**Kick-off memo: CNC drill tap centre**

Shops that make small brackets, housings and valve bodies in batches lose more time to tool changes and re-clamping than to cutting. They need an enclosed vertical machine that drills, taps and lightly mills at high speed, with coolant, over two shifts. We plan 400 a year at a middle price.

**Work**
- Travel: at least 450 mm sideways, 360 mm front to back and 350 mm in height.
- Table: at least 550 x 340 mm, carrying 100 kg. Customers' fixtures use 16 mm T-slots at a pitch of 125 mm.
- Parts up to 10 kg must be reached on five sides in one clamping.
- Loading opening at least 480 mm wide.

**Tools**
- Customers own BT30 holders. At least 18 tools, up to 45 mm across and 160 mm long, wait in the machine.
- Chip to chip within 3 s; rapids of at least 50 m/min.
- Spindle to 13,000 rpm at least, with 50 N m for short peaks.

**Coolant and chips**
- A coolant charge of at least 150 L. Chips leave while the machine runs; at least 50 L of them are collected before anyone empties anything.

**Place**
- Floor space of 2.6 m across and 3.2 m deep with everything belonging to the machine, cabinet doors shut; height 2.8 m.
- At most 3,100 kg, filled.
- Supply: 230 V three-phase on 40 A fuses, and air at 6 bar.
- Safety to ISO 16090-1.

**Making**
We have machining, grinding, sheet-metal, welding, painting and assembly shops. Outside we can call on foundries for iron and light alloys, forges, plastics and rubber moulders, extruders, gear cutters, heat treaters, platers, electronics assemblers and the usual component dealers.

## Design

**What the brief asks of the machine**

Speed matters more than heavy cutting, so moving masses stay small. The load cases are: 100 kg on a table that reverses at 50 m/min; 50 N m through the holder; a head that must not fall when power fails; and coolant with chips over every guide.

**1. The table moves in X and Y, the head in Z**

A travelling column would leave the table still, but its Y drive would move column and head, an estimated 430 + 180 = 610 kg. Saddle, table and full load come to about 250 + 113 = 363 kg. So the column is fixed. Travels are 508 x 406 x 394 mm.

Base, column, saddle, table and head are ribbed cast iron: it damps tapping reversals, and 400 sets a year repay the patterns. A welded frame needs no patterns, but takes long seams and more machining stock every time.

**2. One feed design, three times**

- Each axis has two size 25 rails with four long blocks, and a 32 x 16 ball screw.
- A 10 mm lead would need 5,000 rpm at 50 m/min; the servos stop at 4,000. With 16 mm, 61 m/min takes 61,000 / 16 = 3,813 rpm.
- Continuous thrust in X and Y is 14.3 N m x 2π x 0.9 / 0.016 m = 5.1 kN. A 20 mm lead would leave 4.0 kN.
- The Z brake holds 24 x 2π / 0.016 = 9.4 kN, against some 1.8 kN of head.
- Polyurethane bumpers stand 5 mm beyond each end of travel. Telescopic stainless covers keep chips off rails and screws.

**3. An inline motor on a separate spindle cartridge**

A motor built round the shaft would be shorter, but would heat the bearings and go to repair with them. Here an 11.2 kW motor drives through a 75 N m coupling. The 110 mm cartridge drops out below once the head's cover and the air hose are off, the coolant nozzles are turned aside, its six screws are out and its clamp hub is loosened through the head's window.

- Two 7010 bearings sit at the nose and two 7008 behind, greased for life. At 15,000 rpm the front pair runs at 15,000 x 65 = 975,000 mm/min, high for grease.
- Disc springs pull the tool in with (184.6 − 174) x 285 = 3.0 kN, so lost air cannot drop it. A further 6 mm takes 4.7 kN.
- The ring piston, 120 over 48 mm, gives π/4 x (120² − 48²) x 0.6 = 5.7 kN at 6 bar.

**4. Tools wait on an upright disc; a double arm swaps them**

If the spindle fetched tools from the carousel itself, indexing would fall inside the change: half a turn at 120°/s is 1.5 s, half the allowance. With an arm, the next tool is already waiting.

- Twenty pockets point outward from a disc beside the head, which keeps the store narrow. The lowest pocket slides down 200 mm to the arm.
- The arm drops 80 mm; taper and pull stud need 48.4 + 23 = 71.4 mm.
- One cam lifts and turns the arm, so the two motions cannot lose step. Its 330° take 330 / 450 = 0.73 s, besides two stops while the spindle unclamps and clamps.
- A blade on the arm's shaft runs in a gate while tapers enter and leave, so whatever play rack and pinion have, the gate lets the tool stray by only about 0.04 x 250 / 60 = 0.17 mm. The shaft's play of 0.04 mm in its bush adds up to 0.04 x (250 / 60 + 1) = 0.21 mm at the spindle, which lies across the shaft from the gate.
- Pockets are moulded in glass-filled nylon: 8,000 a year justify a mould.

**5. Five sides by a bought tilting table**

A tilting rotary unit bolts to the T-slots, turns endlessly and tilts 110° each way. It weighs about 95 kg. The 660 x 381 mm table is rated for 113 kg, which leaves about 18 kg for part and fixture. For large plates the unit is lifted off.

**6. Chips go to the rear, coolant to the side**

Sloping pans lead into two troughs beside the rails. Flushing alone would need a fall: 3° over 2 m is 105 mm, taken from a bin only 255 mm deep. Instead, open augers push chips over slotted screens, up a 22 mm ramp and through spouts into the bin. Coolant drains to a wheeled tank tucked partly under the right side.

**7. Closing it in**

Panels are 2 mm steel, cut and bent without press tools. The door slides left behind a fixed panel, and their windows line up. It moves 560 mm; its locating pins take 16, leaving 544 mm clear. A lock holds it shut while anything runs.

**How the pieces are made**

- *Large castings:* cored iron, stress relieved, milled from few set-ups. Draft is 1.5°, and seats stand 4 mm proud so that cutters clear the skin.
- *Spindle shaft:* case-hardening steel, turned, hardened, ground and balanced.
- *Cams, rack, arm shaft:* nitriding steel, for hard flanks with little distortion.
- *Covers, panels, tank, bin:* laser cut and bent; painted mild steel, or stainless where parts slide or hands work.
- *Carousel disc:* routed tooling plate, hard anodised, then painted except where pockets slide.
- *Bought:* guides, screws, bearings, motors, drives, rotary unit, pump, valves, switches, seals, castors.

**Order of assembly**

1. Level the base; fit Y rails and feed, then saddle, X feed, table and covers.
2. Bolt on the column, square it, ream and dowel it; fit the Z feed.
3. Build the spindle; fit it, release unit and motor into the head; hang the head.
4. Build the changer aside, align its arm and dowel the cam box; bolt it to the column, set the gate to a gauge in the spindle, and hang the carousel.
5. Fit rotary unit, augers, trough, pans and panels; seal the wet seams; fit door and roof.
6. Hang cabinets and pendant; wire and pipe; roll in tank and bin; make a test cut.

**Check against the brief**

| Target | Verdict |
|---|---|
| Travel 450 x 360 x 350 | Met: 508 x 406 x 394 |
| Table 550 x 340, 100 kg, slots | Met: 660 x 381, rated 113 kg, 16 mm at 125 |
| Five sides, 10 kg | Not shown: an estimated 95 + 10 = 105 kg on the table, of 113, leaves 8 kg for the fixture. The unit must be weighed, and its maker must say what it carries when tilted |
| Opening 480 | Met: 544; 521 beside the pendant, turned flat to the front |
| 18 BT30 tools, 45 x 160 | Met: 20 pockets, 2π x 344 / 20 = 108 mm apart; the longest tools reach 344 + 160 = 504 mm, within the disc's 508 |
| 3 s chip to chip | To be tested |
| Rapids 50 m/min | The drives allow 61. Whether the ball screws do isn't shown: 50 m/min means 32 x 3,125 = 100,000 mm/min, which their maker has to confirm |
| 13,000 rpm, 50 N m | Rated 15,000 and 62; bearing temperature to be tested |
| Coolant 150 L | Met: 170 L stands 158 mm deep in the tank, about 34 L of it below the pump's inlet |
| Chips leave in work, 50 L | Leaving in work: to be tested. 50 L: missed; the bin holds 61 L to the brim, but less while chips heap under the two spouts. At a slope of 30° its middle, 315 mm from either spout, lies 182 mm lower, and over each half of the bin's width, 420 mm, the heap averages 182 / 2 x 315 / 420 = 68 mm lower: 61 x (255 − 68) / 255 = 45 L at most. The bin must grow to the rear, where 3.2 − 2.89 = 0.31 m of floor is left, and a fixed cover must lie over the added length, or a hand could reach up the spouts to the turning augers; a trial with wet chips must show how far, and whether that is enough if they heap more steeply |
| 2.6 x 3.2 x 2.8 m | Met: about 2.32 x 2.89 x 2.53, pendant swung out |
| 3,100 kg | 2,495 + 95 + 172 = 2,762 kg estimated; to be weighed |
| 40 A | To be tested: the rated 14 kW draw 14,000 / (√3 x 230) = 35 A at a power factor of 1, and more below it; under 35 / 40 = 0.88 the drives need line chokes or a lower power limit |
| Air at 6 bar | To be tested: 5.7 kN against 4.7 kN of disc springs, before return spring, friction and pressure losses |
| ISO 16090-1 | Missed as drawn, with the carousel's crown open. Once that is covered, stopping times and the 6 mm panes' resistance to thrown parts are to be tested |
| Middle price | Not costed; parts must be priced for 400 sets a year |
| Two shifts | No life worked out yet for screws, guides and spindle bearings |

**Trade-offs and open hazards**

- Shop air that sags towards 5 bar stops tool changes, though tools stay clamped.
- Release force passes through the standing spindle bearings; their static load limit must be checked against the piston's full 5.7 kN, which reaches them if a taper sticks.
- A 160 mm tool swings 306 mm above the table, so taller work must first move aside.
- The carousel runs 13 mm from its shield, so that sheet must be set carefully. Its crown is open above 2,255 mm, where a raised arm gets in, so a fixed sheet cover must close it; reach distances to the gaps that remain need assessing.
- The spout rims stand only 5 mm above the drain's bore. A blocked drain sends coolant into the bin, and over its brim onto a floor where people slip. A float switch in the trough must stop the coolant pump before that; with so little height to work in, its setting has to be tested.

The model that follows still lacks the three changes I call for above, to bin, crown and trough. I won't release it until it has them all and the open sums and tests are settled.

design.py (build123d, millimetres) builds the pieces and their assembly, and ends with product, the parts list, where each made piece names the folder of its shop programs. Part 1 of 10:

FILE: design.py
"""CNC drill tap centre: BT30 spindle, travels 508 x 406 x 394, 20 + 1 tools, with a tilting rotary unit on the table."""

import math
from functools import cache
from itertools import accumulate, count, pairwise

from build123d import *


# ---- Main sizes. The front panels lie on y = 0, the spindle on x = 0.
HALF, DEPTH, TOP, SEAM = 775, 1400, 1830, 760  # enclosure: half width, depth, roof, door sill
REAR_WALL = 1345
X_TRAVEL, Y_TRAVEL, Z_TRAVEL = 508, 406, 394
OVERTRAVEL = 5  # from each end of the programmed travel to the bumper
TABLE_L, TABLE_W, TABLE_T, TABLE_TOP = 660, 381, 53, 770
SPINDLE_Y, NOSE_GAP = 765, 152  # spindle axis; least distance from nose to table
TABLE_X = 137
SADDLE_Y = SPINDLE_Y - Y_TRAVEL / 2
NOSE_Z = TABLE_TOP + NOSE_GAP + Z_TRAVEL
Y_BED, X_BED, Z_BED = 500, 669, 1330  # rail seats on base, saddle and column
SHEET, LIP = 2, 25  # panel thickness, which is also the bend radius; usual flange
EDGE_BREAK = 0.3  # brushed onto the cut edges of sheet that a hand meets
DRAFT, PAD, CAST_FILLET = 1.5, 4, 3  # castings: degrees of draft; how far a machined seat stands above the skin; the least fillet
G18, G14, G12 = 9.73, 13.16, 20.96  # pipe threads G1/8, G1/4 and G1/2
CLEARANCE = {4: 4.5, 5: 5.5, 6: 6.6, 8: 9, 10: 11, 12: 13.5, 14: 15.5, 16: 17.5}
CAP_HEAD = {4: (7, 3), 5: (8.5, 4), 6: (10, 5), 8: (13, 6), 10: (16, 8), 12: (18, 10), 14: (21, 12), 16: (24, 14)}  # ISO 4762: head, key
BUTTON_HEAD = {4: (7.6, 2.2, 2.5), 5: (9.5, 2.75, 3), 6: (10.5, 3.3, 4), 8: (14, 4.4, 5)}  # ISO 7380: head, height, key
SHOULDER_SCREW = {12: (10, 1.5, 16, 7.91, 3, 18, 8, 4.9)}  # ISO 7379: thread, pitch, its length, neck, its length, head, its height, socket

CUT, KEEP = Mode.SUBTRACT, Mode.INTERSECT
SIDES = (-1, 1)
UP, DOWN, LEFT, RIGHT, FRONT, BACK = (0, 0, 1), (0, 0, -1), (-1, 0, 0), (1, 0, 0), (0, -1, 0), (0, 1, 0)
FLIP = Rot(0, 180, 0)  # end for end, with a keyway left on +y


# ---- Features, used inside BuildPart. Across "X" a sketch has (y, z), across "Y" (x, z), across "Z" (x, y).
def spot(axis, w, u=0, v=0):
    return Vector({"X": (w, u, v), "Y": (u, w, v), "Z": (u, v, w)}[axis])


def rect(u0, u1, v0, v1, r=0):
    """Its edges are numbered bottom, right, top, left."""
    return [(u0, v0, r), (u1, v0, r), (u1, v1, r), (u0, v1, r)]


def both(half):
    """A symmetric outline from its right half."""
    return [*half, *[(-u, *rest) for u, *rest in reversed(half)]]


def handed(side, points):
    return [(side * u, *rest) for u, *rest in points]


def contour(points, lay, closed=True):
    """A wire through (u, v) or (u, v, corner radius); lay puts a point into space."""
    corners = []
    for k, (u, v, *r) in enumerate(points):
        p = Vector(u, v)
        if r and r[0]:
            a, b = ((Vector(*points[j % len(points)][:2]) - p).normalized() for j in (k - 1, k + 1))
            half = math.acos(a.dot(b)) / 2
            corner = [p + a * (r[0] / math.tan(half)), p + (a + b).normalized() * (r[0] / math.sin(half) - r[0]), p + b * (r[0] / math.tan(half))]
        else:
            corner = [p]
        corners.append([lay(q.X, q.Y) for q in corner])
    edges = []
    for k, corner in enumerate(corners):
        if len(corner) == 3:
            edges.append(Edge.make_three_point_arc(*corner))
        onward = corners[(k + 1) % len(corners)][0]
        if (closed or k < len(corners) - 1) and (onward - corner[-1]).length > 1e-6:
            edges.append(Edge.make_line(corner[-1], onward))
    return Wire(edges)


def prism(axis, a, b, *outlines, mode=Mode.ADD):
    """Extrudes sketches along an axis from a to b."""
    add([Solid.extrude(Face(contour(o, lambda u, v: spot(axis, a, u, v))), spot(axis, b - a)) for o in outlines], mode=mode)


def drafted(axis, a, b, *outlines, r=0, mode=Mode.ADD):
    """A casting's boss, rib or pocket: it narrows by the draft from a to b, where its edges are rounded by r."""
    way = spot(axis, b - a)
    faces = [Face(contour(o[::turn], lambda u, v: spot(axis, a, u, v))) for o in outlines for turn in SIDES]
    solids = [Solid.extrude_taper(face, way, DRAFT) for face in faces if face.normal_at().dot(way) > 0]
    add([s.fillet(r, s.faces().sort_by(Axis((0, 0, 0), way))[-1].edges()) if r else s for s in solids], mode=mode)


def cored(axis, a, b, *outlines, r=6):
    """A casting's rooms from a to b, with fillets at both ends."""
    rooms = [Solid.extrude(Face(contour(o, lambda u, v: spot(axis, a, u, v))), spot(axis, b - a)) for o in outlines]
    add([s.fillet(r, [e for k in (0, -1) for e in s.faces().sort_by(Axis((0, 0, 0), spot(axis, 1)))[k].edges()]) for s in rooms], mode=CUT)


def inside_corners(piece, where):
    """The sharp inside corners that a casting or moulding has so far."""
    part, normals = piece.part, {}
    for face in part.faces():
        for edge in face.edges():
            normals.setdefault(edge, []).append(face.normal_at(edge @ 0.5))
    return ShapeList(e for e, n in normals.items() if n[0].dot(n[-1]) < 0.8 and where(e @ 0.5) and part.is_inside(e @ 0.5 + (n[0] - n[-1]) / 10))


def blend(casting, where=lambda at: True, r=CAST_FILLET):
    fillet(inside_corners(casting, where), r)


def break_edges(sheet, by, where=lambda at: True):
    """Chamfers the free cut edges that a sheet has so far; by 0 leaves it as the laser cuts it."""
    if by:
        cuts = [face for face in sheet.faces() if len(face.edges()) == 4 and 3 * SHEET < face.area < SHEET / 2 * face.outer_wire().length]
        chamfer([e for face in cuts for e in face.edges() if abs(e.length - SHEET) > 0.001 and where(e @ 0.5)], by)


def boss(axis, a, b, d, *centres):
    """Round bosses with draft, d across at b."""
    root = d / 2 + abs(b - a) * math.tan(math.radians(DRAFT))
    add([Solid.make_cone(root, d / 2, abs(b - a), Plane(spot(axis, a, *c), z_dir=spot(axis, b - a))) for c in centres])


def block(x0, x1, y0, y1, z0, z1, r=0, mode=Mode.ADD):
    prism("Z", z0, z1, rect(x0, x1, y0, y1, r), mode=mode)


def rod(axis, a, b, d, *centres, mode=Mode.ADD):
    """Cylinders along an axis from a to b."""
    add([Solid.make_cylinder(d / 2, abs(b - a), Plane(spot(axis, min(a, b), *c), z_dir=spot(axis, 1))) for c in centres or [(0, 0)]], mode=mode)


def bore(axis, a, b, d, *centres):
    rod(axis, a, b, d, *centres, mode=CUT)


def turned(*profile, mode=Mode.ADD):
    """Revolves (radius, z) about Z."""
    add(Solid.revolve(Face(contour(profile, lambda r, z: Vector(r, 0, z))), 360, Axis.Z), mode=mode)


def stepped(z, *steps, mode=Mode.ADD):
    """A shaft or bore along Z from z, in steps of (diameter, to z)."""
    profile = [(0, z)]
    for d, to in steps:
        profile += [(d / 2, profile[-1][1]), (d / 2, to)]
    turned(*profile, (0, steps[-1][1]), mode=mode)


def broken(r0, r1, z0, z1, edge=0.5):
    """The section of a ring with its four edges chamfered."""
    return [(r0 + edge, z0), (r1 - edge, z0), (r1, z0 + edge), (r1, z1 - edge), (r1 - edge, z1), (r0 + edge, z1), (r0, z1 - edge), (r0, z0 + edge)]


def circle(d, n, start=0, centre=(0, 0)):
    """n places on a pitch circle."""
    return [polar(d / 2, start + 360 * k / n, centre) for k in range(n)]


def polar(r, angle, centre=(0, 0)):
    return centre[0] + r * math.cos(math.radians(angle)), centre[1] + r * math.sin(math.radians(angle))


def grid(us, vs):
    return [(u, v) for u in us for v in vs]


def hexagon(across_flats, centre=(0, 0)):
    return circle(across_flats / math.cos(math.radians(30)), 6, 0, centre)


def folded(path, t=SHEET):
    """The section of a sheet that is bent along path, with its thickness to the left (negative: right) and an inside radius of one thickness."""
    p = [Vector(*q) for q in path]
    lefts = [Vector(-(b - a).Y, (b - a).X).normalized() for a, b in zip(p, p[1:])]
    near, far = [], []
    for q, m, n in zip(p, [lefts[0], *lefts], [*lefts, lefts[-1]]):
        turn, other = m.cross(n).Z * t, q + (m + n) * (t / (1 + m.dot(n)))
        radii = (0, 0) if abs(turn) < 1e-6 else (2 * abs(t), abs(t)) if turn > 0 else (abs(t), 2 * abs(t))
        near.append((q.X, q.Y, radii[0]))
        far.append((other.X, other.Y, radii[1]))
    return near + far[::-1]


def panel(axis, at, way, outline, flanges, t=SHEET, closed=False):
    """A sheet with its outer face at `at` and its thickness toward `way`. flanges: {edge number: legs, or (legs, short at its start, short at its end)};
    legs is a depth, or a path of (inward, depth). Corners are left with a relief, or are closed edge to edge for welding."""
    prism(axis, at, at + way * t, outline)
    normal, setback, seam = spot(axis, way), 2 * t, t + 0.2
    relief = setback if closed else setback + 1
    corners = [spot(axis, at, *q[:2]) for q in outline]
    hand = math.copysign(1, sum(a.cross(b).dot(normal) for a, b in zip(corners, corners[1:] + corners[:1])))
    zones, folds = [], []
    for k, flange in flanges.items():
        legs, first, last = flange if isinstance(flange, tuple) else (flange, relief, relief)
        a, b = corners[k], corners[(k + 1) % len(corners)]
        along = (b - a).normalized()
        inward = normal.cross(along) * hand
        section = folded([(setback + 0.5, 0), (0, 0), *(legs if isinstance(legs, list) else [(0, legs)])], -t)
        zones.append(Solid.extrude(Face(contour(rect(0, setback, 0, t), lambda s, h: a + inward * s + normal * h)), b - a))
        folds.append(Solid.extrude(Face(contour(section, lambda s, h: a + along * first + inward * s + normal * h)), b - a - along * (first + last)))
        if closed:
            folds.append(Solid.extrude(Face(contour(rect(0, t, setback, legs), lambda s, h: a + along * seam + inward * s + normal * h)), b - a - along * (2 * seam)))
    add(zones, mode=CUT)
    add(folds)


def perforate(axis, at, size, centres, edge):
    """Cuts rectangular holes, their edges broken by `edge`, through a sheet that lies from `at` along the axis."""
    with BuildPart(mode=Mode.PRIVATE) as hole:
        Box(*size, SHEET)
        if edge:
            with BuildSketch(Plane.XY.offset(-SHEET / 2)):
                Rectangle(*[side + 2 * edge for side in size])
            extrude(amount=edge, taper=45)
            mirror(about=Plane.XY)
    add([frame(spot(axis, at + SHEET / 2, *centre), spot(axis, 1), spot(axis, 0, 1)) * hole.part for centre in centres], mode=CUT)


def notch(plane, *outlines):
    """Cuts sketches out of a slanted sheet, square to it, and out of the flanges that they reach over."""
    add([Solid.extrude(Face(contour(o, lambda u, v: plane.from_local_coords((u, v, -2 * LIP)))), plane.z_dir * (4 * LIP)) for o in outlines], mode=CUT)


def bent_rod(d, axis, at, path, mode=Mode.ADD):
    """Round bar along a path with corner radii, in the plane across axis."""
    line = contour(path, lambda u, v: spot(axis, at, u, v), closed=False)
    add(Solid.sweep(Face(Wire.make_circle(d / 2, Plane(line @ 0, z_dir=line % 0))), line), mode=mode)


def frame(origin, z_dir, x_dir=None):
    return Plane(origin, x_dir=x_dir, z_dir=z_dir).location


@cache
def make_cap_screw(d, length):
    head, key = CAP_HEAD[d]
    with BuildPart() as screw:
        turned((0, -length), (d / 2 - 0.6, -length), (d / 2, 0.6 - length), (d / 2, 0), (head / 2, 0), (head / 2, 0.9 * d), (head / 2 - 0.1 * d, d), (0, d))
        prism("Z", 0.45 * d, d, hexagon(key), mode=CUT)
    return screw.part


@cache
def make_button_screw(d, length):
    head, high, key = BUTTON_HEAD[d]
    with BuildPart() as screw:
        turned((0, -length), (d / 2 - 0.5, -length), (d / 2, 0.5 - length), (d / 2, 0), (head / 2, 0), (head / 2, 0.15 * high), (0.45 * head, 0.4 * high), (0.21 * head, high), (0, high))
        prism("Z", 0.4 * high, high, hexagon(key), mode=CUT)
    return screw.part


class Screws:
    """A pattern of like screws. Their heads bear at `at` on the axis, on the side that its sign gives ("+Z": from above)."""

    def __init__(self, d, length, side, at, points, within=Location(), button=False):
        self.d, self.length, self.button = d, length, button
        self.places = [within * frame(spot(side[1], at, *p), spot(side[1], int(side[0] + "1"))) for p in points]
        self.way = tuple(round(v, 4) for v in Plane(self.places[0]).z_dir)
        self.bought = {"bought": f"ISO7380 M{d}x{length}", "finish": "zinc steel"} if button else {"bought": f"ISO4762 M{d}x{length}"}

    def copies(self):
        screw = (make_button_screw if self.button else make_cap_screw)(self.d, self.length)
        return [place * screw for place in self.places]

    def cutters(self, d, z0, z1, origin):
        return [Solid.make_cylinder(d / 2, z1 - z0, Plane(origin.inverse() * place * Pos(0, 0, z0))) for place in self.places]


def sheet_screws(side, at, points, within=Location(), length=10):
    return Screws(5, length, side, at, points, within, button=True)


def drill(*patterns, origin=Location(), sink=0):
    """Clearance holes, with counterbores `sink` deep. origin: where the piece stands in the machine."""
    add([c for s in patterns for c in s.cutters(CLEARANCE[s.d], -s.length, 0, origin)], mode=CUT)
    if sink:
        add([c for s in patterns for c in s.cutters(CAP_HEAD[s.d][0] + 1, 0, sink, origin)], mode=CUT)


def tap(*patterns, origin=Location()):
    add([c for s in patterns for c in s.cutters(s.d, -s.length - s.d / 2, 0, origin)], mode=CUT)


@cache
def make_ring(inside, outside, length):
    with BuildPart() as ring:
        rod("Z", 0, length, outside)
        bore("Z", 0, length, inside)
    return ring.part


@cache
def make_rim(wide, high, band, t, r=4):
    """A flat frame about its middle: the rim that is welded into a case, a gasket or a door's seal."""
    with BuildPart() as rim:
        with BuildSketch():
            RectangleRounded(wide, high, r)
            RectangleRounded(wide - 2 * band, high - 2 * band, r, mode=CUT)
        extrude(amount=t)
    return rim.part


@cache
def make_sleeve(inside, outside, length, edge=0.5):
    with BuildPart() as sleeve:
        turned(*broken(inside / 2, outside / 2, 0, length, edge))
    return sleeve.part


def make_inner_ring(inside, outside, width):
    """A bearing's inner ring with its balls and cage."""
    return make_ring(inside, inside + 0.6 * (outside - inside), width)


def make_outer_ring(inside, outside, width):
    return make_ring(inside + 0.6 * (outside - inside) + 0.1, outside, width)


@cache
def make_lock_nut(d, outside, width):
    with BuildPart() as nut:
        stepped(0, (outside - 5, 1), (outside, width))
        bore("Z", 0, width, d)
        with PolarLocations(outside / 2, 4):
            Box(4, 5, 2 * width, mode=CUT)
    return nut.part


@cache
def make_hex_nut(d, across_flats, high):
    with BuildPart() as nut:
        prism("Z", 0, high, hexagon(across_flats))
        bore("Z", 0, high, d)
    return nut.part


FITTINGS = {4: (6, 1, 5, 10, 16), 6: (G18, 0.907, 6, 13, 18), 8: (G18, 0.907, 6, 14, 22), 10: (G14, 1.337, 8, 17, 25), 12: (G14, 1.337, 8, 19, 27)}  # push-in, by its tube: thread, pitch, its length, across flats, height
SENSOR_D, SENSOR_L, SENSOR_THREAD = 8, 60, 45  # sensor M8


@cache
def make_fitting(tube):
    d, pitch, length, across_flats, high = FITTINGS[tube]
    with BuildPart() as fitting:
        stepped(-length, (d, 0), (across_flats - 0.5, high - 2), (tube + 2, high - 1), (across_flats - 1, high))
        prism("Z", 0, 5, hexagon(across_flats))
        stepped(-length, (0.65 * tube, 3), (tube, high), mode=CUT)
    return fitting.part


def make_sensor(grip):
    """An inductive sensor whose lock nut bears on z = 0, with its face `grip` below."""
    with BuildPart() as sensor:
        stepped(-grip, (SENSOR_D, SENSOR_THREAD - grip), (SENSOR_D - 1, SENSOR_L - grip))
        prism("Z", 0, 4, hexagon(13))
    return sensor.part


@cache
def make_sensor_box():
    """Four M8 sockets and a trunk cable."""
    with BuildPart() as box:
        block(-50, 50, -15, 15, 0, 6, r=6)
        block(-36, 36, -15, 15, 6, 16, r=3)
        rod("Z", 16, 22, 10, *SENSOR_SOCKETS)
        rod("Y", 15, 24, 10, (0, 9))
        bore("Z", 0, 6, CLEARANCE[5], *SENSOR_BOX_HOLES)
    return box.part


SENSOR_SOCKETS, SENSOR_BOX_HOLES = grid((-24, -8, 8, 24), [0]), grid((-43, 43), [0])
CLIP_T, CLIP_HALF = 2, 6


class Clips:
    """A pattern of P-clips for a cable of d. They lie at `at` on the axis, with their eyes `toward` from their screws."""

    def __init__(self, d, side, at, points, toward, within=Location()):
        way = int(side[0] + "1")
        self.d, self.eye = d, (CLIP_HALF + CLIP_T + d / 2, CLIP_T + d / 2)
        self.places = [within * frame(spot(side[1], at, *p), spot(side[1], way), toward) for p in points]
        self.eyes = [(place * Pos(spot("Y", 0, *self.eye))).position for place in self.places]
        self.screws = sheet_screws(side, at + way * CLIP_T, points, within)
        self.bought = {"bought": f"P-clip {d} x 12 for M5", "material": "PA6", "finish": "black plastic", "grams": round(d / 8, 1)}

    def copies(self):
        with BuildPart() as clip:
            block(-CLIP_HALF, self.eye[0], -CLIP_HALF, CLIP_HALF, 0, CLIP_T)
            rod("Y", -CLIP_HALF, CLIP_HALF, self.d + 2 * CLIP_T, self.eye)
            bore("Y", -CLIP_HALF, CLIP_HALF, self.d, self.eye)
            bore("Z", 0, CLIP_T, CLEARANCE[5])
        return [place * clip.part for place in self.places]


# ---- Feed axes: the same guides and drive serve X, Y and Z
RAIL_W, RAIL_H, RAIL_WAIST, RAIL_PITCH, RAIL_SINK = 23, 22, 16.6, 60, 9  # rail 25
BLOCK_H, BLOCK_W, BLOCK_BODY, BLOCK_L, BLOCK_STEEL, BLOCK_FLANGE, BLOCK_GAP = 36, 70, 47, 104.6, 78.6, 14, 5.5  # flange block 25, long
BLOCK_HOLES = grid((-22.5, 22.5), (-28.5, 28.5))
SCREW_D, LEAD, SCREW_DROP = 32, 16, 40  # ball screw; its axis lies SCREW_DROP under the rail seats
JOURNAL, JOURNAL_L, JOURNAL_THREAD, DRIVE_END = 25, 65, 18, 19
NUT_D, NUT_L, NUT_FLANGE, NUT_FLANGE_T, NUT_FLATS = 50, 77, 80, 12, 62  # ball nut 32
NUT_HOLES = [polar(32.5, a) for a in (0, 45, 135, 180, 225, 315)]
THRUST_BEARING, TAIL_BEARING, SCREW_LOCK_NUT = (25, 62, 15), (25, 52, 15), (25, 38, 12)
CAP_T, BUMPER_L, YOKE_L = 10, 25, 50
TAIL_AXIS, TAIL_L = 48, 30  # BF 25
MOUNT_AXIS, MOUNT_L, MOUNT_FOOT = 70, 178, 20
CHANNEL, CHANNEL_DEEP = 98, SCREW_DROP + MOUNT_AXIS + PAD  # half width and depth of the screw's channel
MOUNT_HALF, MOUNT_FACE, MOUNT_WEB, MOUNT_ROOM, MOUNT_EYE = 90, -0.3, -42, 100, 52  # its face stands back, so that the cap bears on the rings
METER_L, METER_W, METER_H, METER_Y, METER_OUTLETS = 80, 18, 16, 99, (-20, -6, 8, 22)  # the oil metering block under each slide
OIL_Z, NIPPLE_L, NUT_PORT = 29, 10, 157.5  # the oil lines' height over the rail seats; the angle of the nut's oil port
SERVO_SQ, SERVO_SPIGOT, SERVO_BOLTS, SERVO_SHAFT, SERVO_SHAFT_L = 130, 110, 145, 24, 65  # servo 130
SERVO_L, BRAKE_SERVO_L, SERVO_ROTOR_L, SERVO_SEAT = 208, 266, 155, 8
COUPLING_D, HUB_L, HUB_GAP, JAW_ROOT = 55, 30, 18, 38  # jaw hub 24
KEYS = {19: (6, 2.8), 20: (6, 2.8), 24: (8, 3.3), 28: (8, 3.3)}  # keyed hub: width, depth


class Feed:
    """Where the parts of one axis lie. bed: amid the rail seats, x toward the motor, z toward the slide; gauge and stance are half the distance between rails and between blocks."""

    def __init__(self, bed, travel, rail, gauge, stance, at, yoke):
        self.bed, self.travel, self.rail, self.gauge, self.stance = bed, travel, rail, gauge, stance
        self.range = [s * (travel / 2 + OVERTRAVEL) - at for s in SIDES]
        home = CAP_T + BUMPER_L + OVERTRAVEL
        self.far = home + travel + OVERTRAVEL + NUT_L + BUMPER_L
        self.thread = self.far + (TAIL_L - TAIL_BEARING[2]) / 2
        self.screw = bed * frame((travel / 2 + yoke + home + NUT_FLANGE_T + YOKE_L / 2, 0, -SCREW_DROP), LEFT, FRONT)
        self.nut = self.along(home + travel / 2 - at)
        self.tail = self.along(self.far + TAIL_L / 2)
        self.motor = self.along(-MOUNT_L) * Rot(0, 0, -90)
        self.thrust_pair = [self.along(-k * THRUST_BEARING[2]) for k in (2, 1)]
        self.spacer, self.coupling = self.along(JOURNAL_THREAD - JOURNAL_L), self.along(-JOURNAL_L) * FLIP
        self.bumpers = [self.along(CAP_T), self.along(self.far) * FLIP]
        self.rails = [bed * Pos(0, s * gauge) for s in SIDES]
        blocks = grid((at - stance, at + stance), (-gauge, gauge))
        self.blocks = [bed * Pos(x, y) * Rot(0, 0, 180 * (x > at)) for x, y in blocks]  # their oil nipples face each other
        self.slide = bed * Pos(at, 0)
        self.meter_screws = Screws(5, 30, "-Z", BLOCK_H - METER_H, grid((-32, 32), [METER_Y]), self.slide)
        self.rail_screws = Screws(6, 25, "+Z", RAIL_H - RAIL_SINK, grid(range((RAIL_PITCH - rail) // 2, rail // 2, RAIL_PITCH), (-gauge, gauge)), bed)
        self.block_screws = Screws(8, 40, "+Z", BLOCK_H + 28, [(x + u, y + v) for x, y in blocks for u, v in BLOCK_HOLES], bed)
        self.yoke_screws = Screws(10, 40, "+Z", BLOCK_H + 22, grid((at + yoke - 14, at + yoke + 14), (-35, 35)), bed)
        self.mount_screws = Screws(10, 40, "+Y", MOUNT_FOOT - MOUNT_AXIS, grid((-78, 78), (-150, -30)), self.screw)
        self.tail_screws = Screws(10, 90, "+Y", 22, grid((-42.5, 42.5), [self.far + TAIL_L / 2]), self.screw)
        self.cap_screws = Screws(6, 25, "+Z", CAP_T, circle(82, 6), self.screw)
        self.nut_screws = Screws(8, 25, "-Z", 0, NUT_HOLES, self.nut)
        self.motor_screws = Screws(8, 25, "-Z", -12, circle(SERVO_BOLTS, 4, 45), self.motor)
        self.to_motor, self.to_tail, self.off_bed = (tuple(round(v) for v in way) for way in (Plane(bed).x_dir, -Plane(bed).x_dir, Plane(bed).z_dir))

    def along(self, z):
        return self.screw * Pos(0, 0, z)

    def pads(self, origin=Location()):
        """In the bed's channel, for tail bearing and motor mount."""
        with Locations(origin.inverse() * self.screw):
            drafted("Y", -MOUNT_AXIS - PAD, -TAIL_AXIS, rect(-60, 60, self.far - 6, self.far + TAIL_L + 6, 6))
            prism("Y", -MOUNT_AXIS - PAD, -MOUNT_AXIS, rect(CAST_FILLET - MOUNT_HALF, MOUNT_HALF - CAST_FILLET, 5 - MOUNT_L, 0, 6))

    def shoulder(self, origin=Location()):
        """The master rail is pushed against it."""
        with Locations(origin.inverse() * self.bed):
            block(-self.rail / 2, self.rail / 2, self.gauge + RAIL_W / 2, self.gauge + RAIL_W, 0, 4)

    def bed_holes(self, origin=Location()):
        tap(self.rail_screws, self.mount_screws, self.tail_screws, origin=origin)


HEAD_MID = 315  # from the nose up to the middle of the head's blocks
Y_FEED = Feed(frame((0, SPINDLE_Y, Y_BED), UP, BACK), Y_TRAVEL, 900, 190, 185, SADDLE_Y - SPINDLE_Y, 0)
X_FEED = Feed(frame((0, SADDLE_Y, X_BED), UP, RIGHT), X_TRAVEL, 960, 125, 160, TABLE_X, -60)
Z_FEED = Feed(frame((0, Z_BED, NOSE_Z + HEAD_MID - Z_TRAVEL / 2), FRONT, UP), Z_TRAVEL, 900, 130, 165, Z_TRAVEL / 2, 175)
FEEDS = X_FEED, Y_FEED, Z_FEED
SADDLE = Pos(0, SADDLE_Y, Y_BED + BLOCK_H)
TABLE = Pos(TABLE_X, SADDLE_Y, TABLE_TOP)
HEAD = Pos(0, SPINDLE_Y, NOSE_Z)


def rail_section(wide, high, waist, play=0):
    w, n, h = wide / 2 + play, waist / 2 + play, high
    return both([(w, 0), (w, 0.45 * h), (n, 0.58 * h), (n, 0.68 * h), (w, 0.8 * h), (w, h - 1 + play), (w - 1, h + play)])


@cache
def make_rail(feed):
    with BuildPart() as rail:
        prism("X", -feed.rail / 2, feed.rail / 2, rail_section(RAIL_W, RAIL_H, RAIL_WAIST))
        drill(feed.rail_screws, origin=feed.rails[0], sink=RAIL_SINK)
    return rail.part


@cache
def make_guide_block():
    with BuildPart() as carriage:
        under = BLOCK_H - BLOCK_FLANGE
        prism("X", -BLOCK_STEEL / 2, BLOCK_STEEL / 2, both([(BLOCK_BODY / 2, BLOCK_GAP), (BLOCK_BODY / 2, under), (BLOCK_W / 2, under), (BLOCK_W / 2, BLOCK_H)]))
        block(-BLOCK_L / 2, BLOCK_L / 2, 1 - BLOCK_BODY / 2, BLOCK_BODY / 2 - 1, BLOCK_GAP, BLOCK_H - 2)  # end caps and wipers
        rod("X", BLOCK_L / 2, BLOCK_L / 2 + NIPPLE_L, 8, (0, OIL_Z))
        prism("X", -BLOCK_L, BLOCK_L, rail_section(RAIL_W, RAIL_H, RAIL_WAIST, 0.15), mode=CUT)
        bore("Z", under, BLOCK_H, 8, *BLOCK_HOLES)
    return carriage.part


def key(d, z0, z1, mode=Mode.ADD):
    """The key on a bought shaft, or the keyway in its hub."""
    wide, deep = KEYS[d]
    block(-wide / 2, wide / 2, 0, d / 2 + deep - (0.3 if mode == Mode.ADD else 0), z0, z1, mode=mode)


def make_ball_screw(feed):
    with BuildPart() as screw:
        stepped(-JOURNAL_L - HUB_L, (DRIVE_END, -JOURNAL_L), (JOURNAL, 0), (SCREW_D, feed.thread), (JOURNAL, feed.thread + 20))
        key(DRIVE_END, 3 - JOURNAL_L - HUB_L, -JOURNAL_L - 3)
    return screw.part


@cache
def make_ball_nut():
    with BuildPart() as nut:
        stepped(0, (NUT_FLANGE, NUT_FLANGE_T), (NUT_D, NUT_L))
        block(-NUT_FLANGE, NUT_FLANGE, -NUT_FLATS / 2, NUT_FLATS / 2, 0, NUT_L, mode=KEEP)
        with Locations(Rot(0, 0, NUT_PORT)):
            rod("X", NUT_D / 2, NUT_FLANGE / 2 + NIPPLE_L, 8, (0, NUT_FLANGE_T / 2))
        bore("Z", 0, NUT_L, SCREW_D + 0.1)
        bore("Z", 0, NUT_FLANGE_T, CLEARANCE[8], *NUT_HOLES)
    return nut.part


@cache
def make_metering_block():
    """Oil comes in at the first nipple of its side; a piston valve doses it to each of the others."""
    with BuildPart() as meter:
        block(-METER_L / 2, METER_L / 2, METER_Y - METER_W / 2, METER_Y + METER_W / 2, BLOCK_H - METER_H, BLOCK_H)
        rod("X", -METER_L / 2 - NIPPLE_L, METER_L / 2 + NIPPLE_L, 8, (METER_Y, OIL_Z))
        rod("Y", METER_Y - METER_W / 2 - NIPPLE_L, METER_Y, 8, *grid(METER_OUTLETS, [OIL_Z]))
        drill(Y_FEED.meter_screws, origin=Y_FEED.slide)
    return meter.part


@cache
def make_nut_yoke():
    back = NUT_FLANGE_T + YOKE_L
    with BuildPart() as yoke:
        prism("Z", NUT_FLANGE_T, back, both([(46, -36, 12), (46, SCREW_DROP + BLOCK_H)]))
        turned((0, NUT_FLANGE_T), (NUT_D / 2 + 1, NUT_FLANGE_T), (NUT_D / 2, NUT_FLANGE_T + 1), (NUT_D / 2, back), (0, back), mode=CUT)  # nut housing 32
        tap(Y_FEED.nut_screws, Y_FEED.yoke_screws, origin=Y_FEED.nut)
    return yoke.part


def motor_mount_casting():
    half, ledge = SERVO_SQ / 2, MOUNT_FOOT - MOUNT_AXIS
    lean = math.tan(math.radians(DRAFT))
    with BuildPart() as mount:
        prism("Z", -MOUNT_L, MOUNT_FACE, both([(MOUNT_HALF, -MOUNT_AXIS), (MOUNT_HALF - MOUNT_FOOT * lean, ledge + 3, 2), (half + (half - ledge) * lean, ledge + 3, 3), (half, half, 12)]))
        turned((0, -MOUNT_L), (MOUNT_ROOM / 2, -MOUNT_L), (MOUNT_ROOM / 2, MOUNT_WEB, 6), (MOUNT_EYE / 2 - 3, MOUNT_WEB), (MOUNT_EYE / 2 - 3, 0), (0, 0), mode=CUT)
        drafted("Y", half, 0, rect(-35, 35, -150, -52, 12), mode=CUT)  # window to the lock nut and coupling
    return mount.part


@cache
def make_motor_mount():
    cup, floor = THRUST_BEARING[1] / 2, -2 * THRUST_BEARING[2]
    with BuildPart() as mount:
        add(motor_mount_casting())
        bore("Z", -MOUNT_L, SERVO_SEAT - MOUNT_L, SERVO_SPIGOT)  # servo 130 input
        turned((0, MOUNT_WEB), (MOUNT_EYE / 2, MOUNT_WEB), (MOUNT_EYE / 2, floor), (cup, floor), (cup, MOUNT_FACE - 1), (cup + 1, MOUNT_FACE), (0, MOUNT_FACE), mode=CUT)  # bearing cup
        drill(Y_FEED.mount_screws, origin=Y_FEED.screw, sink=6)
        tap(Y_FEED.cap_screws, Y_FEED.motor_screws, origin=Y_FEED.screw)
    return mount.part


@cache
def make_bearing_cap():
    gap, rim = SCREW_D / 2 + 0.5, 49
    with BuildPart() as cap:
        turned((gap, 1), (MOUNT_EYE / 2, 1), (MOUNT_EYE / 2, 0), (rim - 0.5, 0), (rim, 0.5), (rim, CAP_T - 0.5), (rim - 0.5, CAP_T), (gap, CAP_T))
        drill(Y_FEED.cap_screws, origin=Y_FEED.screw)
    return cap.part


def make_bearing_spacer():
    return make_sleeve(JOURNAL + 0.05, 34, JOURNAL_L - JOURNAL_THREAD - 2 * THRUST_BEARING[2])


@cache
def make_bumper():
    with BuildPart() as bumper:
        turned((17, 0), (33, 0), (24, BUMPER_L - 10), (24, BUMPER_L), (17, BUMPER_L))  # its nose passes between the heads of the nut's screws
    return bumper.part


@cache
def make_tail_housing():
    with BuildPart() as housing:
        prism("Z", -TAIL_L / 2, TAIL_L / 2, both([(53, -TAIL_AXIS), (53, 22), (32, 22), (32, 32)]))
        bore("Z", -TAIL_L, TAIL_L, TAIL_BEARING[1] + 0.06)
        drill(Y_FEED.tail_screws, origin=Y_FEED.tail)
    return housing.part


@cache
def make_tail_bearing():
    inside, outside, width = TAIL_BEARING
    with BuildPart() as bearing:
        Cylinder(outside / 2, width)
        chamfer(bearing.edges(), 0.4)
        with Locations((0, 0, width / 2), (0, 0, -width / 2)):  # the shields
            Torus((outside + inside) / 4, 0.08 * (outside - inside), mode=CUT)
        bore("Z", -width, width, inside)
    return bearing.part


@cache
def make_servo_case(length):
    half = SERVO_SQ / 2
    with BuildPart() as case:
        prism("Z", 27 - length, 0, both([(half - 8, -half), (half, 8 - half), (half, half - 8), (half - 8, half)]))
        bore("Z", -length, -12, 26, *circle(SERVO_BOLTS + 6, 4, 45))
        block(-45, 45, -45, 45, -length, 27 - length)  # encoder cover
        prism("Y", 0, half + 19, rect(-19, 19, -124, -106), rect(-19, 19, 32 - length, 50 - length))  # plugs
        rod("Z", 0, 6, SERVO_SPIGOT)
        bore("Z", -12, 0, CLEARANCE[8], *circle(SERVO_BOLTS, 4, 45))
        bore("Z", -SERVO_ROTOR_L - 5, 6, SERVO_SHAFT + 0.2)
    return case.part


@cache
def make_motor_shaft(d, inside, outside):
    with BuildPart() as shaft:
        rod("Z", -inside, outside, d)
        key(d, outside - HUB_L + 3, outside - 3)
    return shaft.part


def make_servo_shaft():
    return make_motor_shaft(SERVO_SHAFT, SERVO_ROTOR_L, SERVO_SHAFT_L)


def jaws(count, start, play, inside, z0, z1):
    """Sectors of a jaw coupling, each a sixteenth of a turn."""
    with BuildSketch(Plane.XY.offset(z0)) as sectors:
        with PolarLocations(0, count, start):
            Polygon((0, 0), polar(COUPLING_D, play - 11.25), polar(COUPLING_D, 11.25 - play), align=None)
        Circle(COUPLING_D / 2, mode=KEEP)
        Circle(inside / 2, mode=CUT)
    extrude(sectors.sketch, amount=z1 - z0)


@cache
def make_coupling_hub(d, start):
    with BuildPart() as hub:
        rod("Z", 0, HUB_L, COUPLING_D)
        jaws(4, start, 0.1, JAW_ROOT, HUB_L, HUB_L + HUB_GAP - 2)
        bore("Z", 0, HUB_L, d)
        key(d, 0, HUB_L, CUT)
    return hub.part


@cache
def make_coupling_spider():
    with BuildPart() as spider:
        jaws(8, 22.5, 0, 30, HUB_L + 2, HUB_L + HUB_GAP - 2)
        rod("Z", HUB_L + 2, HUB_L + HUB_GAP - 2, JAW_ROOT - 0.6)
        bore("Z", HUB_L, HUB_L + HUB_GAP, 27)
    return spider.part


# ---- Base
BASE_HALF, BASE_FLANGE, BASE_LUG = 435, 478, 512
BASE_FRONT, BASE_REAR, BASE_TAIL = 110, 1820, 1930
SOLE, FLANGE_TOP, BASE_RIM, DECK, TAIL_UNDER = 40, 82, 400, 466, 305
BASE_WALL, BASE_RIB, SEAT_T = 14, 12, 22
FOOT_X, FOOT_YS, LUG_HALF, LUG_R, TOE = 480, (180, 970, 1750), 70, 18, 12
FEET = grid((-FOOT_X, FOOT_X), FOOT_YS)
BASE_RIBS = (BASE_FRONT + BASE_WALL - BASE_RIB / 2, 400, 690, FOOT_YS[1], Z_BED + 8, BASE_REAR - BASE_RIB / 2, BASE_TAIL - BASE_WALL)
PAD_H, LEVEL_SCREW_L = 22, 125
AUGER_X, AUGER_Z, TROUGH_R = 365, 375, 45
CORE_HOLES = [(230, 235), (1690, 235)]
Y_COVER_HALF, Y_COVER_TOP, Y_MIDDLE_TOP, SADDLE_COVER_HALF = 229, 572, 580, 245  # the front way covers
COLUMN_HOLES, COLUMN_GRIP, COLUMN_FOOT_T, SPOT_FACE = grid((-374, 374), (1420, 1520, 1620, 1720)), 40, 43, 36
COLUMN_SCREWS = Screws(16, 70, "+Z", DECK + COLUMN_GRIP, COLUMN_HOLES)
COLUMN_DOWEL, COLUMN_DOWELS = (12, 50), [(-374, 1470), (374, 1670)]  # reamed through both when the column is square
Y_FIXED_COVER_SCREWS = sheet_screws("+Z", Y_COVER_TOP, grid((-180, 0, 180), [BASE_FRONT + 10]))


def base_casting():
    trough, ledge, end_wall, gusset_top = AUGER_Z - TROUGH_R, 225, 20, 175
    deck = [(BASE_HALF, BASE_RIM), (AUGER_X - TROUGH_R, BASE_RIM, 10), (255, DECK), (ledge, DECK, 4), (ledge, Y_BED)]
    gusset = [(BASE_LUG - 24, SOLE), (BASE_LUG - 24, FLANGE_TOP + 12, 15), (BASE_HALF, gusset_top)]
    channel = both([(CHANNEL, Y_BED - CHANNEL_DEEP, 6), (CHANNEL, 440, 10), (174, Y_BED + 20, 6)])
    seat = [(ledge, AUGER_Z), (AUGER_X - TROUGH_R, AUGER_Z), *[(AUGER_X + s * TROUGH_R, AUGER_Z + TROUGH_R, 15) for s in SIDES], (AUGER_X + TROUGH_R, AUGER_Z),
            (BASE_HALF, AUGER_Z), (BASE_HALF, DECK), (ledge, DECK)]  # of the column, over an auger's tunnel
    inner, spine, ribs = BASE_HALF - BASE_WALL, ledge - BASE_RIB, BASE_RIBS
    belly = [(inner, trough - BASE_WALL + 32, 8), (inner - 32, trough - BASE_WALL, 50), (306, trough - BASE_WALL, 40)]  # the core follows the trough, so that no lump is left at the side wall
    side_room = [(spine + BASE_RIB / 2, 0), (inner, 0), *belly, (306, 388, 15), (248, DECK - BASE_WALL, 15), (spine + BASE_RIB / 2, DECK - BASE_WALL, 15)]
    vault = [(AUGER_X - 42, AUGER_Z - 10, 8), (AUGER_X + 36, AUGER_Z - 10, 8), (inner, AUGER_Z + 15, 8), (inner, DECK - SEAT_T, 8), (AUGER_X - 42, DECK - SEAT_T, 8)]
    seat_room = [*side_room[:2], *belly, (306, DECK - SEAT_T, 15), (spine + BASE_RIB / 2, DECK - SEAT_T, 15)]
    mid_room = both([(spine - BASE_RIB / 2, 0), (spine - BASE_RIB / 2, Y_BED - SEAT_T, 8), (155, Y_BED - SEAT_T, 12), (CHANNEL + BASE_WALL, 433, 12), (CHANNEL + BASE_WALL, 364, 15)])
    with BuildPart() as base:
        prism("Y", BASE_FRONT, BASE_FRONT + LUG_R, both(gusset + deck))
        fillet(base.faces().sort_by(Axis.Y)[0].edges().filter_by_position(Axis.Z, SOLE + 1, BASE_RIM - 1), 10)  # the front corners
        prism("Y", BASE_FRONT + LUG_R, BASE_TAIL, both([(BASE_HALF, SOLE), *deck]))
        prism("X", -ledge - 5, ledge + 5, rect(Z_BED - 90, BASE_TAIL + end_wall, DECK, Y_BED + end_wall, 6), mode=CUT)
        cored("Y", BASE_FRONT + end_wall, BASE_TAIL + end_wall, *[rect(x - TROUGH_R, x + TROUGH_R, trough, Y_BED, TROUGH_R) for x in (-AUGER_X, AUGER_X)])
        prism("Y", Z_BED, BASE_TAIL, *[handed(s, seat) for s in SIDES])
        cored("Y", Z_BED + end_wall, BASE_TAIL - end_wall, vault, handed(-1, vault))
        boss("Z", DECK - SEAT_T, DECK - 44, 28, *COLUMN_HOLES, *COLUMN_DOWELS)
        cored("Y", BASE_FRONT + end_wall, BASE_TAIL + end_wall, channel, r=5)  # open at the tail, where it drains into the chip trough
        prism("X", -BASE_LUG, BASE_LUG, rect(BASE_REAR, BASE_TAIL + end_wall, 0, TAIL_UNDER, 8), mode=CUT)
        for y, s in grid(FOOT_YS, SIDES):  # gussets beside each levelling screw
            prism("Y", y + s * LUG_HALF, y + s * (LUG_HALF - LUG_R), both(gusset))
        prism("Y", BASE_FRONT + LUG_R, BASE_REAR - LUG_R, both([(BASE_FLANGE, SOLE), (BASE_FLANGE, FLANGE_TOP, 6), (BASE_HALF, FLANGE_TOP, 8), (BASE_HALF, FLANGE_TOP + 20)]))
        prism("Z", SOLE, FLANGE_TOP, *[rect(-BASE_LUG, BASE_LUG, y - LUG_HALF - TOE * (y == FOOT_YS[0]), y + LUG_HALF, LUG_R) for y in FOOT_YS])
        Y_FEED.pads()
        blend(base, lambda at: abs(at.X) < ledge or at.Z > BASE_RIM - 1 or at.Z < gusset_top)
        fillet(base.faces().sort_by(Axis.Z)[0].edges(), 6)
        block(-ledge, ledge, BASE_FRONT, BASE_FRONT + end_wall, Y_BED, Y_COVER_TOP - SHEET)
        Y_FEED.shoulder()
        for a, b in pairwise(ribs):  # cored from below between the ribs
            room = seat_room if a > Z_BED else side_room
            cored("Y", a + BASE_RIB / 2, b - BASE_RIB / 2, room, handed(-1, room), mid_room)
        prism("X", -spine - BASE_RIB, spine + BASE_RIB, *[rect(a + 40, b - 40, SOLE + 45, 340, 60) for a, b in pairwise(ribs[:-1])], mode=CUT)  # windows that join the cores
        prism("Y", ribs[1] - BASE_RIB, ribs[4] + BASE_RIB, rect(-145, 145, SOLE + 45, 300, 60), *[rect(s * 255, s * 385, SOLE + 45, 270, 50) for s in SIDES], mode=CUT)
        bore("X", -BASE_LUG, BASE_LUG, 76, *CORE_HOLES)  # for lifting bars
    return base.part


@cache
def make_base():
    with BuildPart() as base:
        add(base_casting())
        bore("Z", SOLE, FLANGE_TOP, 24, *FEET)
        bore("Z", DECK - 24, DECK, COLUMN_DOWEL[0], *COLUMN_DOWELS)
        Y_FEED.bed_holes()
        for s in SIDES:
            prism("X", s * Y_TRACK_FLOOR, s * Y_COVER_HALF, Y_TRACK, mode=CUT)
        tap(COLUMN_SCREWS, Y_FIXED_COVER_SCREWS, PAN_SCREWS, TROUGH_SCREWS)
    return base.part


@cache
def make_levelling_pad():
    with BuildPart() as pad:
        turned((0, 0), (48, 0), (49, 1), (49, 12), (25, PAD_H + 4), (9.25, PAD_H + 4), (9.25, PAD_H - 4), (0, PAD_H - 4))
    return pad.part


@cache
def make_levelling_screw():
    with BuildPart() as screw:
        turned((0, 0), (8, 0), (9, 1), (9, 10), (12, 13), (12, LEVEL_SCREW_L - 18), (10, LEVEL_SCREW_L - 16), (0, LEVEL_SCREW_L - 16))
        prism("Z", LEVEL_SCREW_L - 16, LEVEL_SCREW_L, hexagon(17))
    return screw.part


# ---- Column
COLUMN_HALF, COLUMN_LEG, COLUMN_REAR, COLUMN_TOP, COLUMN_WALL = 200, 345, 1760, 2060, 14
ARCH_HALF, ARCH_TOP, HIP_Z, WAIST_Z = 255, 612, 640, 900
COLUMN_FOOT, COLUMN_KNEE, COLUMN_CROWN, CHANNEL_FOOT = 402, 1500, 1560, 1290  # half width over the feet; the back slopes from the knee's z to the crown's y
COLUMN_RIBS, COLUMN_WINDOWS = (960, 1320, 1640), [(660, 770), (1010, 1250), (1700, 1950)]
ARCH_GUARD_SCREWS = sheet_screws("+Y", COLUMN_REAR + SHEET, grid((-ARCH_HALF - 12, ARCH_HALF + 12), (530, ARCH_TOP + 8)))
ARCH_GLAND = (75, 530)  # for the Y motor's cable and the saddle's oil line


def column_casting():
    w, hip = COLUMN_WALL, HIP_Z - 6
    with BuildPart() as room:
        prism("Y", Z_BED + 26, COLUMN_REAR - w, both([(COLUMN_LEG - w - 2, hip, 10), (COLUMN_HALF - w, WAIST_Z, 60), (COLUMN_HALF - w, COLUMN_TOP - w, 15)]))
        prism("X", -400, 400, [(COLUMN_REAR - w, COLUMN_KNEE), (COLUMN_REAR, COLUMN_KNEE), (COLUMN_REAR, COLUMN_TOP), (COLUMN_CROWN - w, COLUMN_TOP)], mode=CUT)
        fillet([e for face in room.faces() if abs(face.normal_at().Y) > 0.5 for e in face.edges() if abs(e.center().Z - COLUMN_KNEE) > 1], 8)
        cored("Z", CHANNEL_FOOT - w, COLUMN_TOP + 20, rect(-CHANNEL - w, CHANNEL + w, Z_BED - 20, Z_BED + CHANNEL_DEEP + 24, 16), r=12)
        for z in COLUMN_RIBS:
            block(-400, 400, Z_BED, COLUMN_REAR, z - 6, z + 6, mode=CUT)
        fillet([e for z, s in grid(COLUMN_RIBS, SIDES) for e in room.faces().filter_by(Axis.Z).filter_by_position(Axis.Z, z + 6 * s - 1, z + 6 * s + 1).edges()], 5)
        for z in COLUMN_RIBS:
            block(-110, 110, 1500, 1640, z - 6, z + 6, r=40)
    with BuildPart() as column:
        prism("Y", Z_BED, COLUMN_REAR, both([(ARCH_HALF, ARCH_TOP, 12), (ARCH_HALF, DECK), (COLUMN_LEG, DECK), (COLUMN_LEG, HIP_Z, 40), (COLUMN_HALF, WAIST_Z, 8), (COLUMN_HALF, COLUMN_TOP, 20)]))
        prism("X", -400, 400, [(COLUMN_REAR, COLUMN_KNEE), (COLUMN_REAR, COLUMN_TOP), (COLUMN_CROWN, COLUMN_TOP)], mode=CUT)
        for s in SIDES:
            block(s * (ARCH_HALF + 10), s * COLUMN_FOOT, 1380, COLUMN_REAR, DECK, DECK + COLUMN_FOOT_T, r=12)
            drafted("X", s * COLUMN_LEG, s * (ARCH_HALF + 22), *[rect(y, y + 170, DECK + COLUMN_FOOT_T + PAD, ARCH_TOP, 20) for y in (1380, 1570)], r=8, mode=CUT)
        add(room.part, mode=CUT)
        cored("Z", CHANNEL_FOOT, COLUMN_TOP + 20, rect(-CHANNEL, CHANNEL, Z_BED - 20, Z_BED + CHANNEL_DEEP, 7))
        drafted("Y", Z_BED, Z_BED + 10, rect(-CHANNEL, CHANNEL, HIP_Z + 10, CHANNEL_FOOT - 30, 20), r=5, mode=CUT)  # relief between the rail seats
        prism("Y", 1520, COLUMN_REAR, *[rect(-110, 110, z0, z1, 45) for z0, z1 in COLUMN_WINDOWS], mode=CUT)  # core windows, also for the sling
        prism("X", -COLUMN_HALF - PAD, w + 12 - COLUMN_HALF, *[[(POCKET_Y + u, CAROUSEL_Z + v, r) for u, v, r in pad] for pad in BRACKET_FEET])  # seats of the tool changer
        Z_FEED.pads()
        blend(column)
        Z_FEED.shoulder()
    return column.part


def make_column():
    with BuildPart() as column:
        add(column_casting())
        Z_FEED.bed_holes()
        drill(COLUMN_SCREWS)
        bore("Z", DECK + COLUMN_GRIP, DECK + COLUMN_FOOT_T, SPOT_FACE, *COLUMN_HOLES)
        bore("Z", DECK, DECK + COLUMN_FOOT_T, COLUMN_DOWEL[0], *COLUMN_DOWELS)
        tap(Z_APRON_SCREWS, ARCH_GUARD_SCREWS, COLUMN_COVER_SCREWS, CHANGER_SCREWS, CABINET_BRACKET_SCREWS, CHAIN_BRACKET_SCREWS, TRAY_SCREWS, *WALL_COLUMN_SCREWS.values())
    return column.part


def make_arch_guard():
    """It shuts the arch and the screw's channel behind the column."""
    with BuildPart() as guard:
        prism("X", -ARCH_HALF - LIP, ARCH_HALF + LIP, folded([(COLUMN_REAR, ARCH_TOP + 20), (COLUMN_REAR, DECK), (BASE_TAIL - 2, DECK)]))
        bore("Y", COLUMN_REAR, COLUMN_REAR + SHEET, SMALL_GROMMET[0], ARCH_GLAND)
        drill(ARCH_GUARD_SCREWS)
    return guard.part


# ---- Saddle and table
SADDLE_HALF, SADDLE_SIDE, SADDLE_FOOT, SADDLE_FOOT_H = 560, 158, 240, 60
SADDLE_H, TABLE_UNDER = X_BED - Y_BED - BLOCK_H, X_BED + BLOCK_H - TABLE_TOP
SLOT_PITCH, SLOT_W, SLOT_HEAD, SLOT_LIP, SLOT_DEEP = 125, 16, 27, 17, 28  # T-slot 16
T_SLOTS = [[(y + k * SLOT_PITCH, z) for y, z in both([(SLOT_HEAD / 2, -SLOT_DEEP), (SLOT_HEAD / 2, -SLOT_LIP), (SLOT_W / 2, -SLOT_LIP), (SLOT_W / 2, -0.5), (SLOT_W / 2 + 1.5, 1)])] for k in (-1, 0, 1)]
TABLE_PAD, LEDGE_L, LEDGE_DROP = 215, 22, SLOT_DEEP + 5  # the table's covers lie below the slots, which stay open for nuts and chips
X_COVER_TOP, X_COVER_L, X_COVER_END, TABLE_COVER_L = 699, 275, 750, 170
X_FIXED_COVER_SCREWS = {s: sheet_screws("+Y" if s > 0 else "-Y", SADDLE_Y + s * (SADDLE_SIDE + SHEET), grid((-548, -508, 508, 548), [652])) for s in SIDES}
TABLE_COVER_SCREWS = sheet_screws("+Z", SHEET - LEDGE_DROP, grid([s * (TABLE_L + LEDGE_L) / 2 for s in SIDES], (-165, 0, 165)), TABLE)
SADDLE_COVER_SCREWS = sheet_screws("+Z", SADDLE_FOOT_H + SHEET, grid((-120, 0, 120), (-228, 228)), SADDLE)
CONDUIT_D, CONDUIT_BEND = 26, 180  # the X motor's cable and the table's oil line hang from the roof in it, clear of the chip pan over the whole Y travel
SADDLE_CLIP = Clips(CONDUIT_D, "+X", SADDLE_HALF, [(SADDLE_Y + 130, 548)], UP)

def saddle_casting():
    floor = SADDLE_H - CHANNEL_DEEP
    with BuildPart() as saddle:
        prism("Z", 0, SADDLE_FOOT_H, both([(SADDLE_FOOT, -SADDLE_FOOT, 8), (SADDLE_FOOT, -SADDLE_SIDE, 4), (SADDLE_HALF, -SADDLE_SIDE, 6), (SADDLE_HALF, SADDLE_SIDE, 6), (SADDLE_FOOT, SADDLE_SIDE, 4), (SADDLE_FOOT, SADDLE_FOOT, 8)]))
        block(-SADDLE_HALF, SADDLE_HALF, -SADDLE_SIDE, SADDLE_SIDE, SADDLE_FOOT_H, SADDLE_H, r=6)
        for s in SIDES:  # cored flanks under the rail seats, and pockets between the blocks
            drafted("Y", s * SADDLE_SIDE, s * (CHANNEL + 15), *[rect(x - 68, x + 68, 16, SADDLE_H - 32, 15) for x in (-475, -325, 325, 475)], r=6, mode=CUT)
            drafted("Y", s * SADDLE_SIDE, s * (CHANNEL + 15), *[rect(x - 66, x + 66, SADDLE_FOOT_H + 6, SADDLE_H - 32, 12) for x in (-74, 74)], r=6, mode=CUT)
            drafted("Z", 0, SADDLE_FOOT_H - 20, rect(-140, 140, s * (CHANNEL + 15), s * (SADDLE_FOOT - 24), 15), r=6, mode=CUT)
        prism("X", -SADDLE_HALF, SADDLE_HALF, rect(-CHANNEL, CHANNEL, floor, SADDLE_H + 10, 6), mode=CUT)
        block(-50, 50, -28, 28, floor, floor + PAD, r=10)  # under the heads of the yoke's screws
        X_FEED.pads(SADDLE)
        blend(saddle)
        X_FEED.shoulder(SADDLE)
    return saddle.part


def make_saddle():
    with BuildPart() as saddle:
        add(saddle_casting())
        X_FEED.bed_holes(SADDLE)
        for s in SIDES:
            prism("Y", s * X_TRACK_FLOOR, s * SADDLE_SIDE, *X_TRACKS, mode=CUT)
        bore("Z", SADDLE_FOOT_H - 20, SADDLE_FOOT_H, 12, *grid((-100, 100), (-185, 185)))  # for eye bolts
        drill(Y_FEED.block_screws, Y_FEED.yoke_screws, origin=SADDLE, sink=SADDLE_H)
        tap(SADDLE_COVER_SCREWS, SADDLE_CLIP.screws, Y_FEED.meter_screws, *X_FIXED_COVER_SCREWS.values(), origin=SADDLE)
    return saddle.part


def table_casting():
    end, side = TABLE_L / 2, TABLE_W / 2
    with BuildPart() as table:
        prism("Y", -side, side, both([(end - (TABLE_T - LEDGE_DROP) * math.tan(math.radians(DRAFT)), -TABLE_T), (end, -LEDGE_DROP), (end, 0)]))
        drafted("Z", -LEDGE_DROP, -TABLE_T, both([(x, y, *r) for y, x, *r in both([(side - 2, end), (side - 10, end, CAST_FILLET), (side - 10, end + LEDGE_L, 6)])]))  # ledges for the way covers
        drafted("Z", -TABLE_T, TABLE_UNDER, *[rect(-TABLE_PAD, TABLE_PAD, s * 88, s * 162, 6) for s in SIDES], rect(-95, -25, -55, 55, 6))  # pads
        drafted("Z", -TABLE_T, -LEDGE_DROP - 1, *[rect(a, b, s * 28, s * 78, 12) for a, b in ((-312, -215), (-200, -105), (-15, 140), (155, 312)) for s in SIDES], r=6, mode=CUT)  # pockets between the slots
        blend(table, lambda at: at.Z < 1 - TABLE_T)
    return table.part


def make_table():
    with BuildPart() as table:
        add(table_casting())
        chamfer(table.edges().group_by(Axis.Z)[-1], 1)
        prism("X", -TABLE_L, TABLE_L, *T_SLOTS, mode=CUT)
        drill(X_FEED.block_screws, X_FEED.yoke_screws, origin=TABLE, sink=TABLE_T)
        tap(TABLE_COVER_SCREWS, X_FEED.meter_screws, origin=TABLE)
    return table.part


@cache
def make_bore_cap(screw):
    """It closes a screw's counterbore flush against chips"""
    r = (CAP_HEAD[screw][0] + 1.08) / 2
    with BuildPart() as cap:
        turned((0, 0), (r, 0), (r, -3.4), (r - 0.4, -4), (r - 1.5, -4), (r - 1.5, -2), (0, -2))
    return cap.part


# ---- Way covers: a fixed box, a middle box and a box on the slide
# The slide pushes and drags each middle box by a cushioned lip. The box's outer end glides on the fixed box; its inner end is carried and held down by two slippers,
# which run in tracks in the casting's flanks, with a buffer at each end.
MIDDLE_L, MIDDLE_LIP, LIP_CUSHION, LIP_CUSHION_L = 280, 12, 6, 300
SIDE_GAP, GLIDE_T, SHOE_T, SHOE_L = 5, 0.5, Y_MIDDLE_TOP - SHEET - Y_COVER_TOP, 40  # between the boxes' skirts; the film that lines those of X; the shoes in the corners of that of Y
X_MIDDLE_HALF, Y_MIDDLE_HALF = SADDLE_SIDE + 2 * SHEET + SIDE_GAP, Y_COVER_HALF + SHEET + SIDE_GAP
X_SKIRT, Y_SKIRT_UNDER, FRONT_COVER_L, REAR_COVER_L = 42, DECK + 6, 280, 540
SLIPPER_L, SLIPPER_T, SLIPPER_AT, SLIPPER_PLAY = 30, 14, -28, 0.5  # along the box, from the back of its lip; off the track's floor
TRACK_W, X_TRACK_Z, Y_TRACK_Z, BUFFER_L, BUFFER_T, COVER_SPARE = 14, X_BED - 16, Y_BED - 17, 20, 6, 2  # the last: from the end of the slide's travel to a buffer
X_TRACK_FLOOR, Y_TRACK_FLOOR = (half - SHEET - SLIPPER_T - SLIPPER_PLAY for half in (X_MIDDLE_HALF, Y_MIDDLE_HALF))


def cover_window(face, end):
    """From a slide's middle to the back of a middle box's lip, when the casting's face pushes it and when the end of the slide's own box drags it."""
    return face + LIP_CUSHION, end - 2 * SHEET - LIP_CUSHION


def cover_span(window, travel):
    """From the bed's middle to the back of that lip, at its two buffers."""
    reach = travel / 2 + OVERTRAVEL + COVER_SPARE
    return window[1] - reach, window[0] + reach


def cover_track(span, z):
    return rect(*[at + SLIPPER_AT + s * (SLIPPER_L / 2 + BUFFER_L) for s, at in zip(SIDES, span)], z - TRACK_W / 2, z + TRACK_W / 2, 5)


def before_saddle(y):
    """Under the middle Y cover, facing forward."""
    return frame((0, SPINDLE_Y - y, Y_MIDDLE_TOP - SHEET), UP, FRONT)
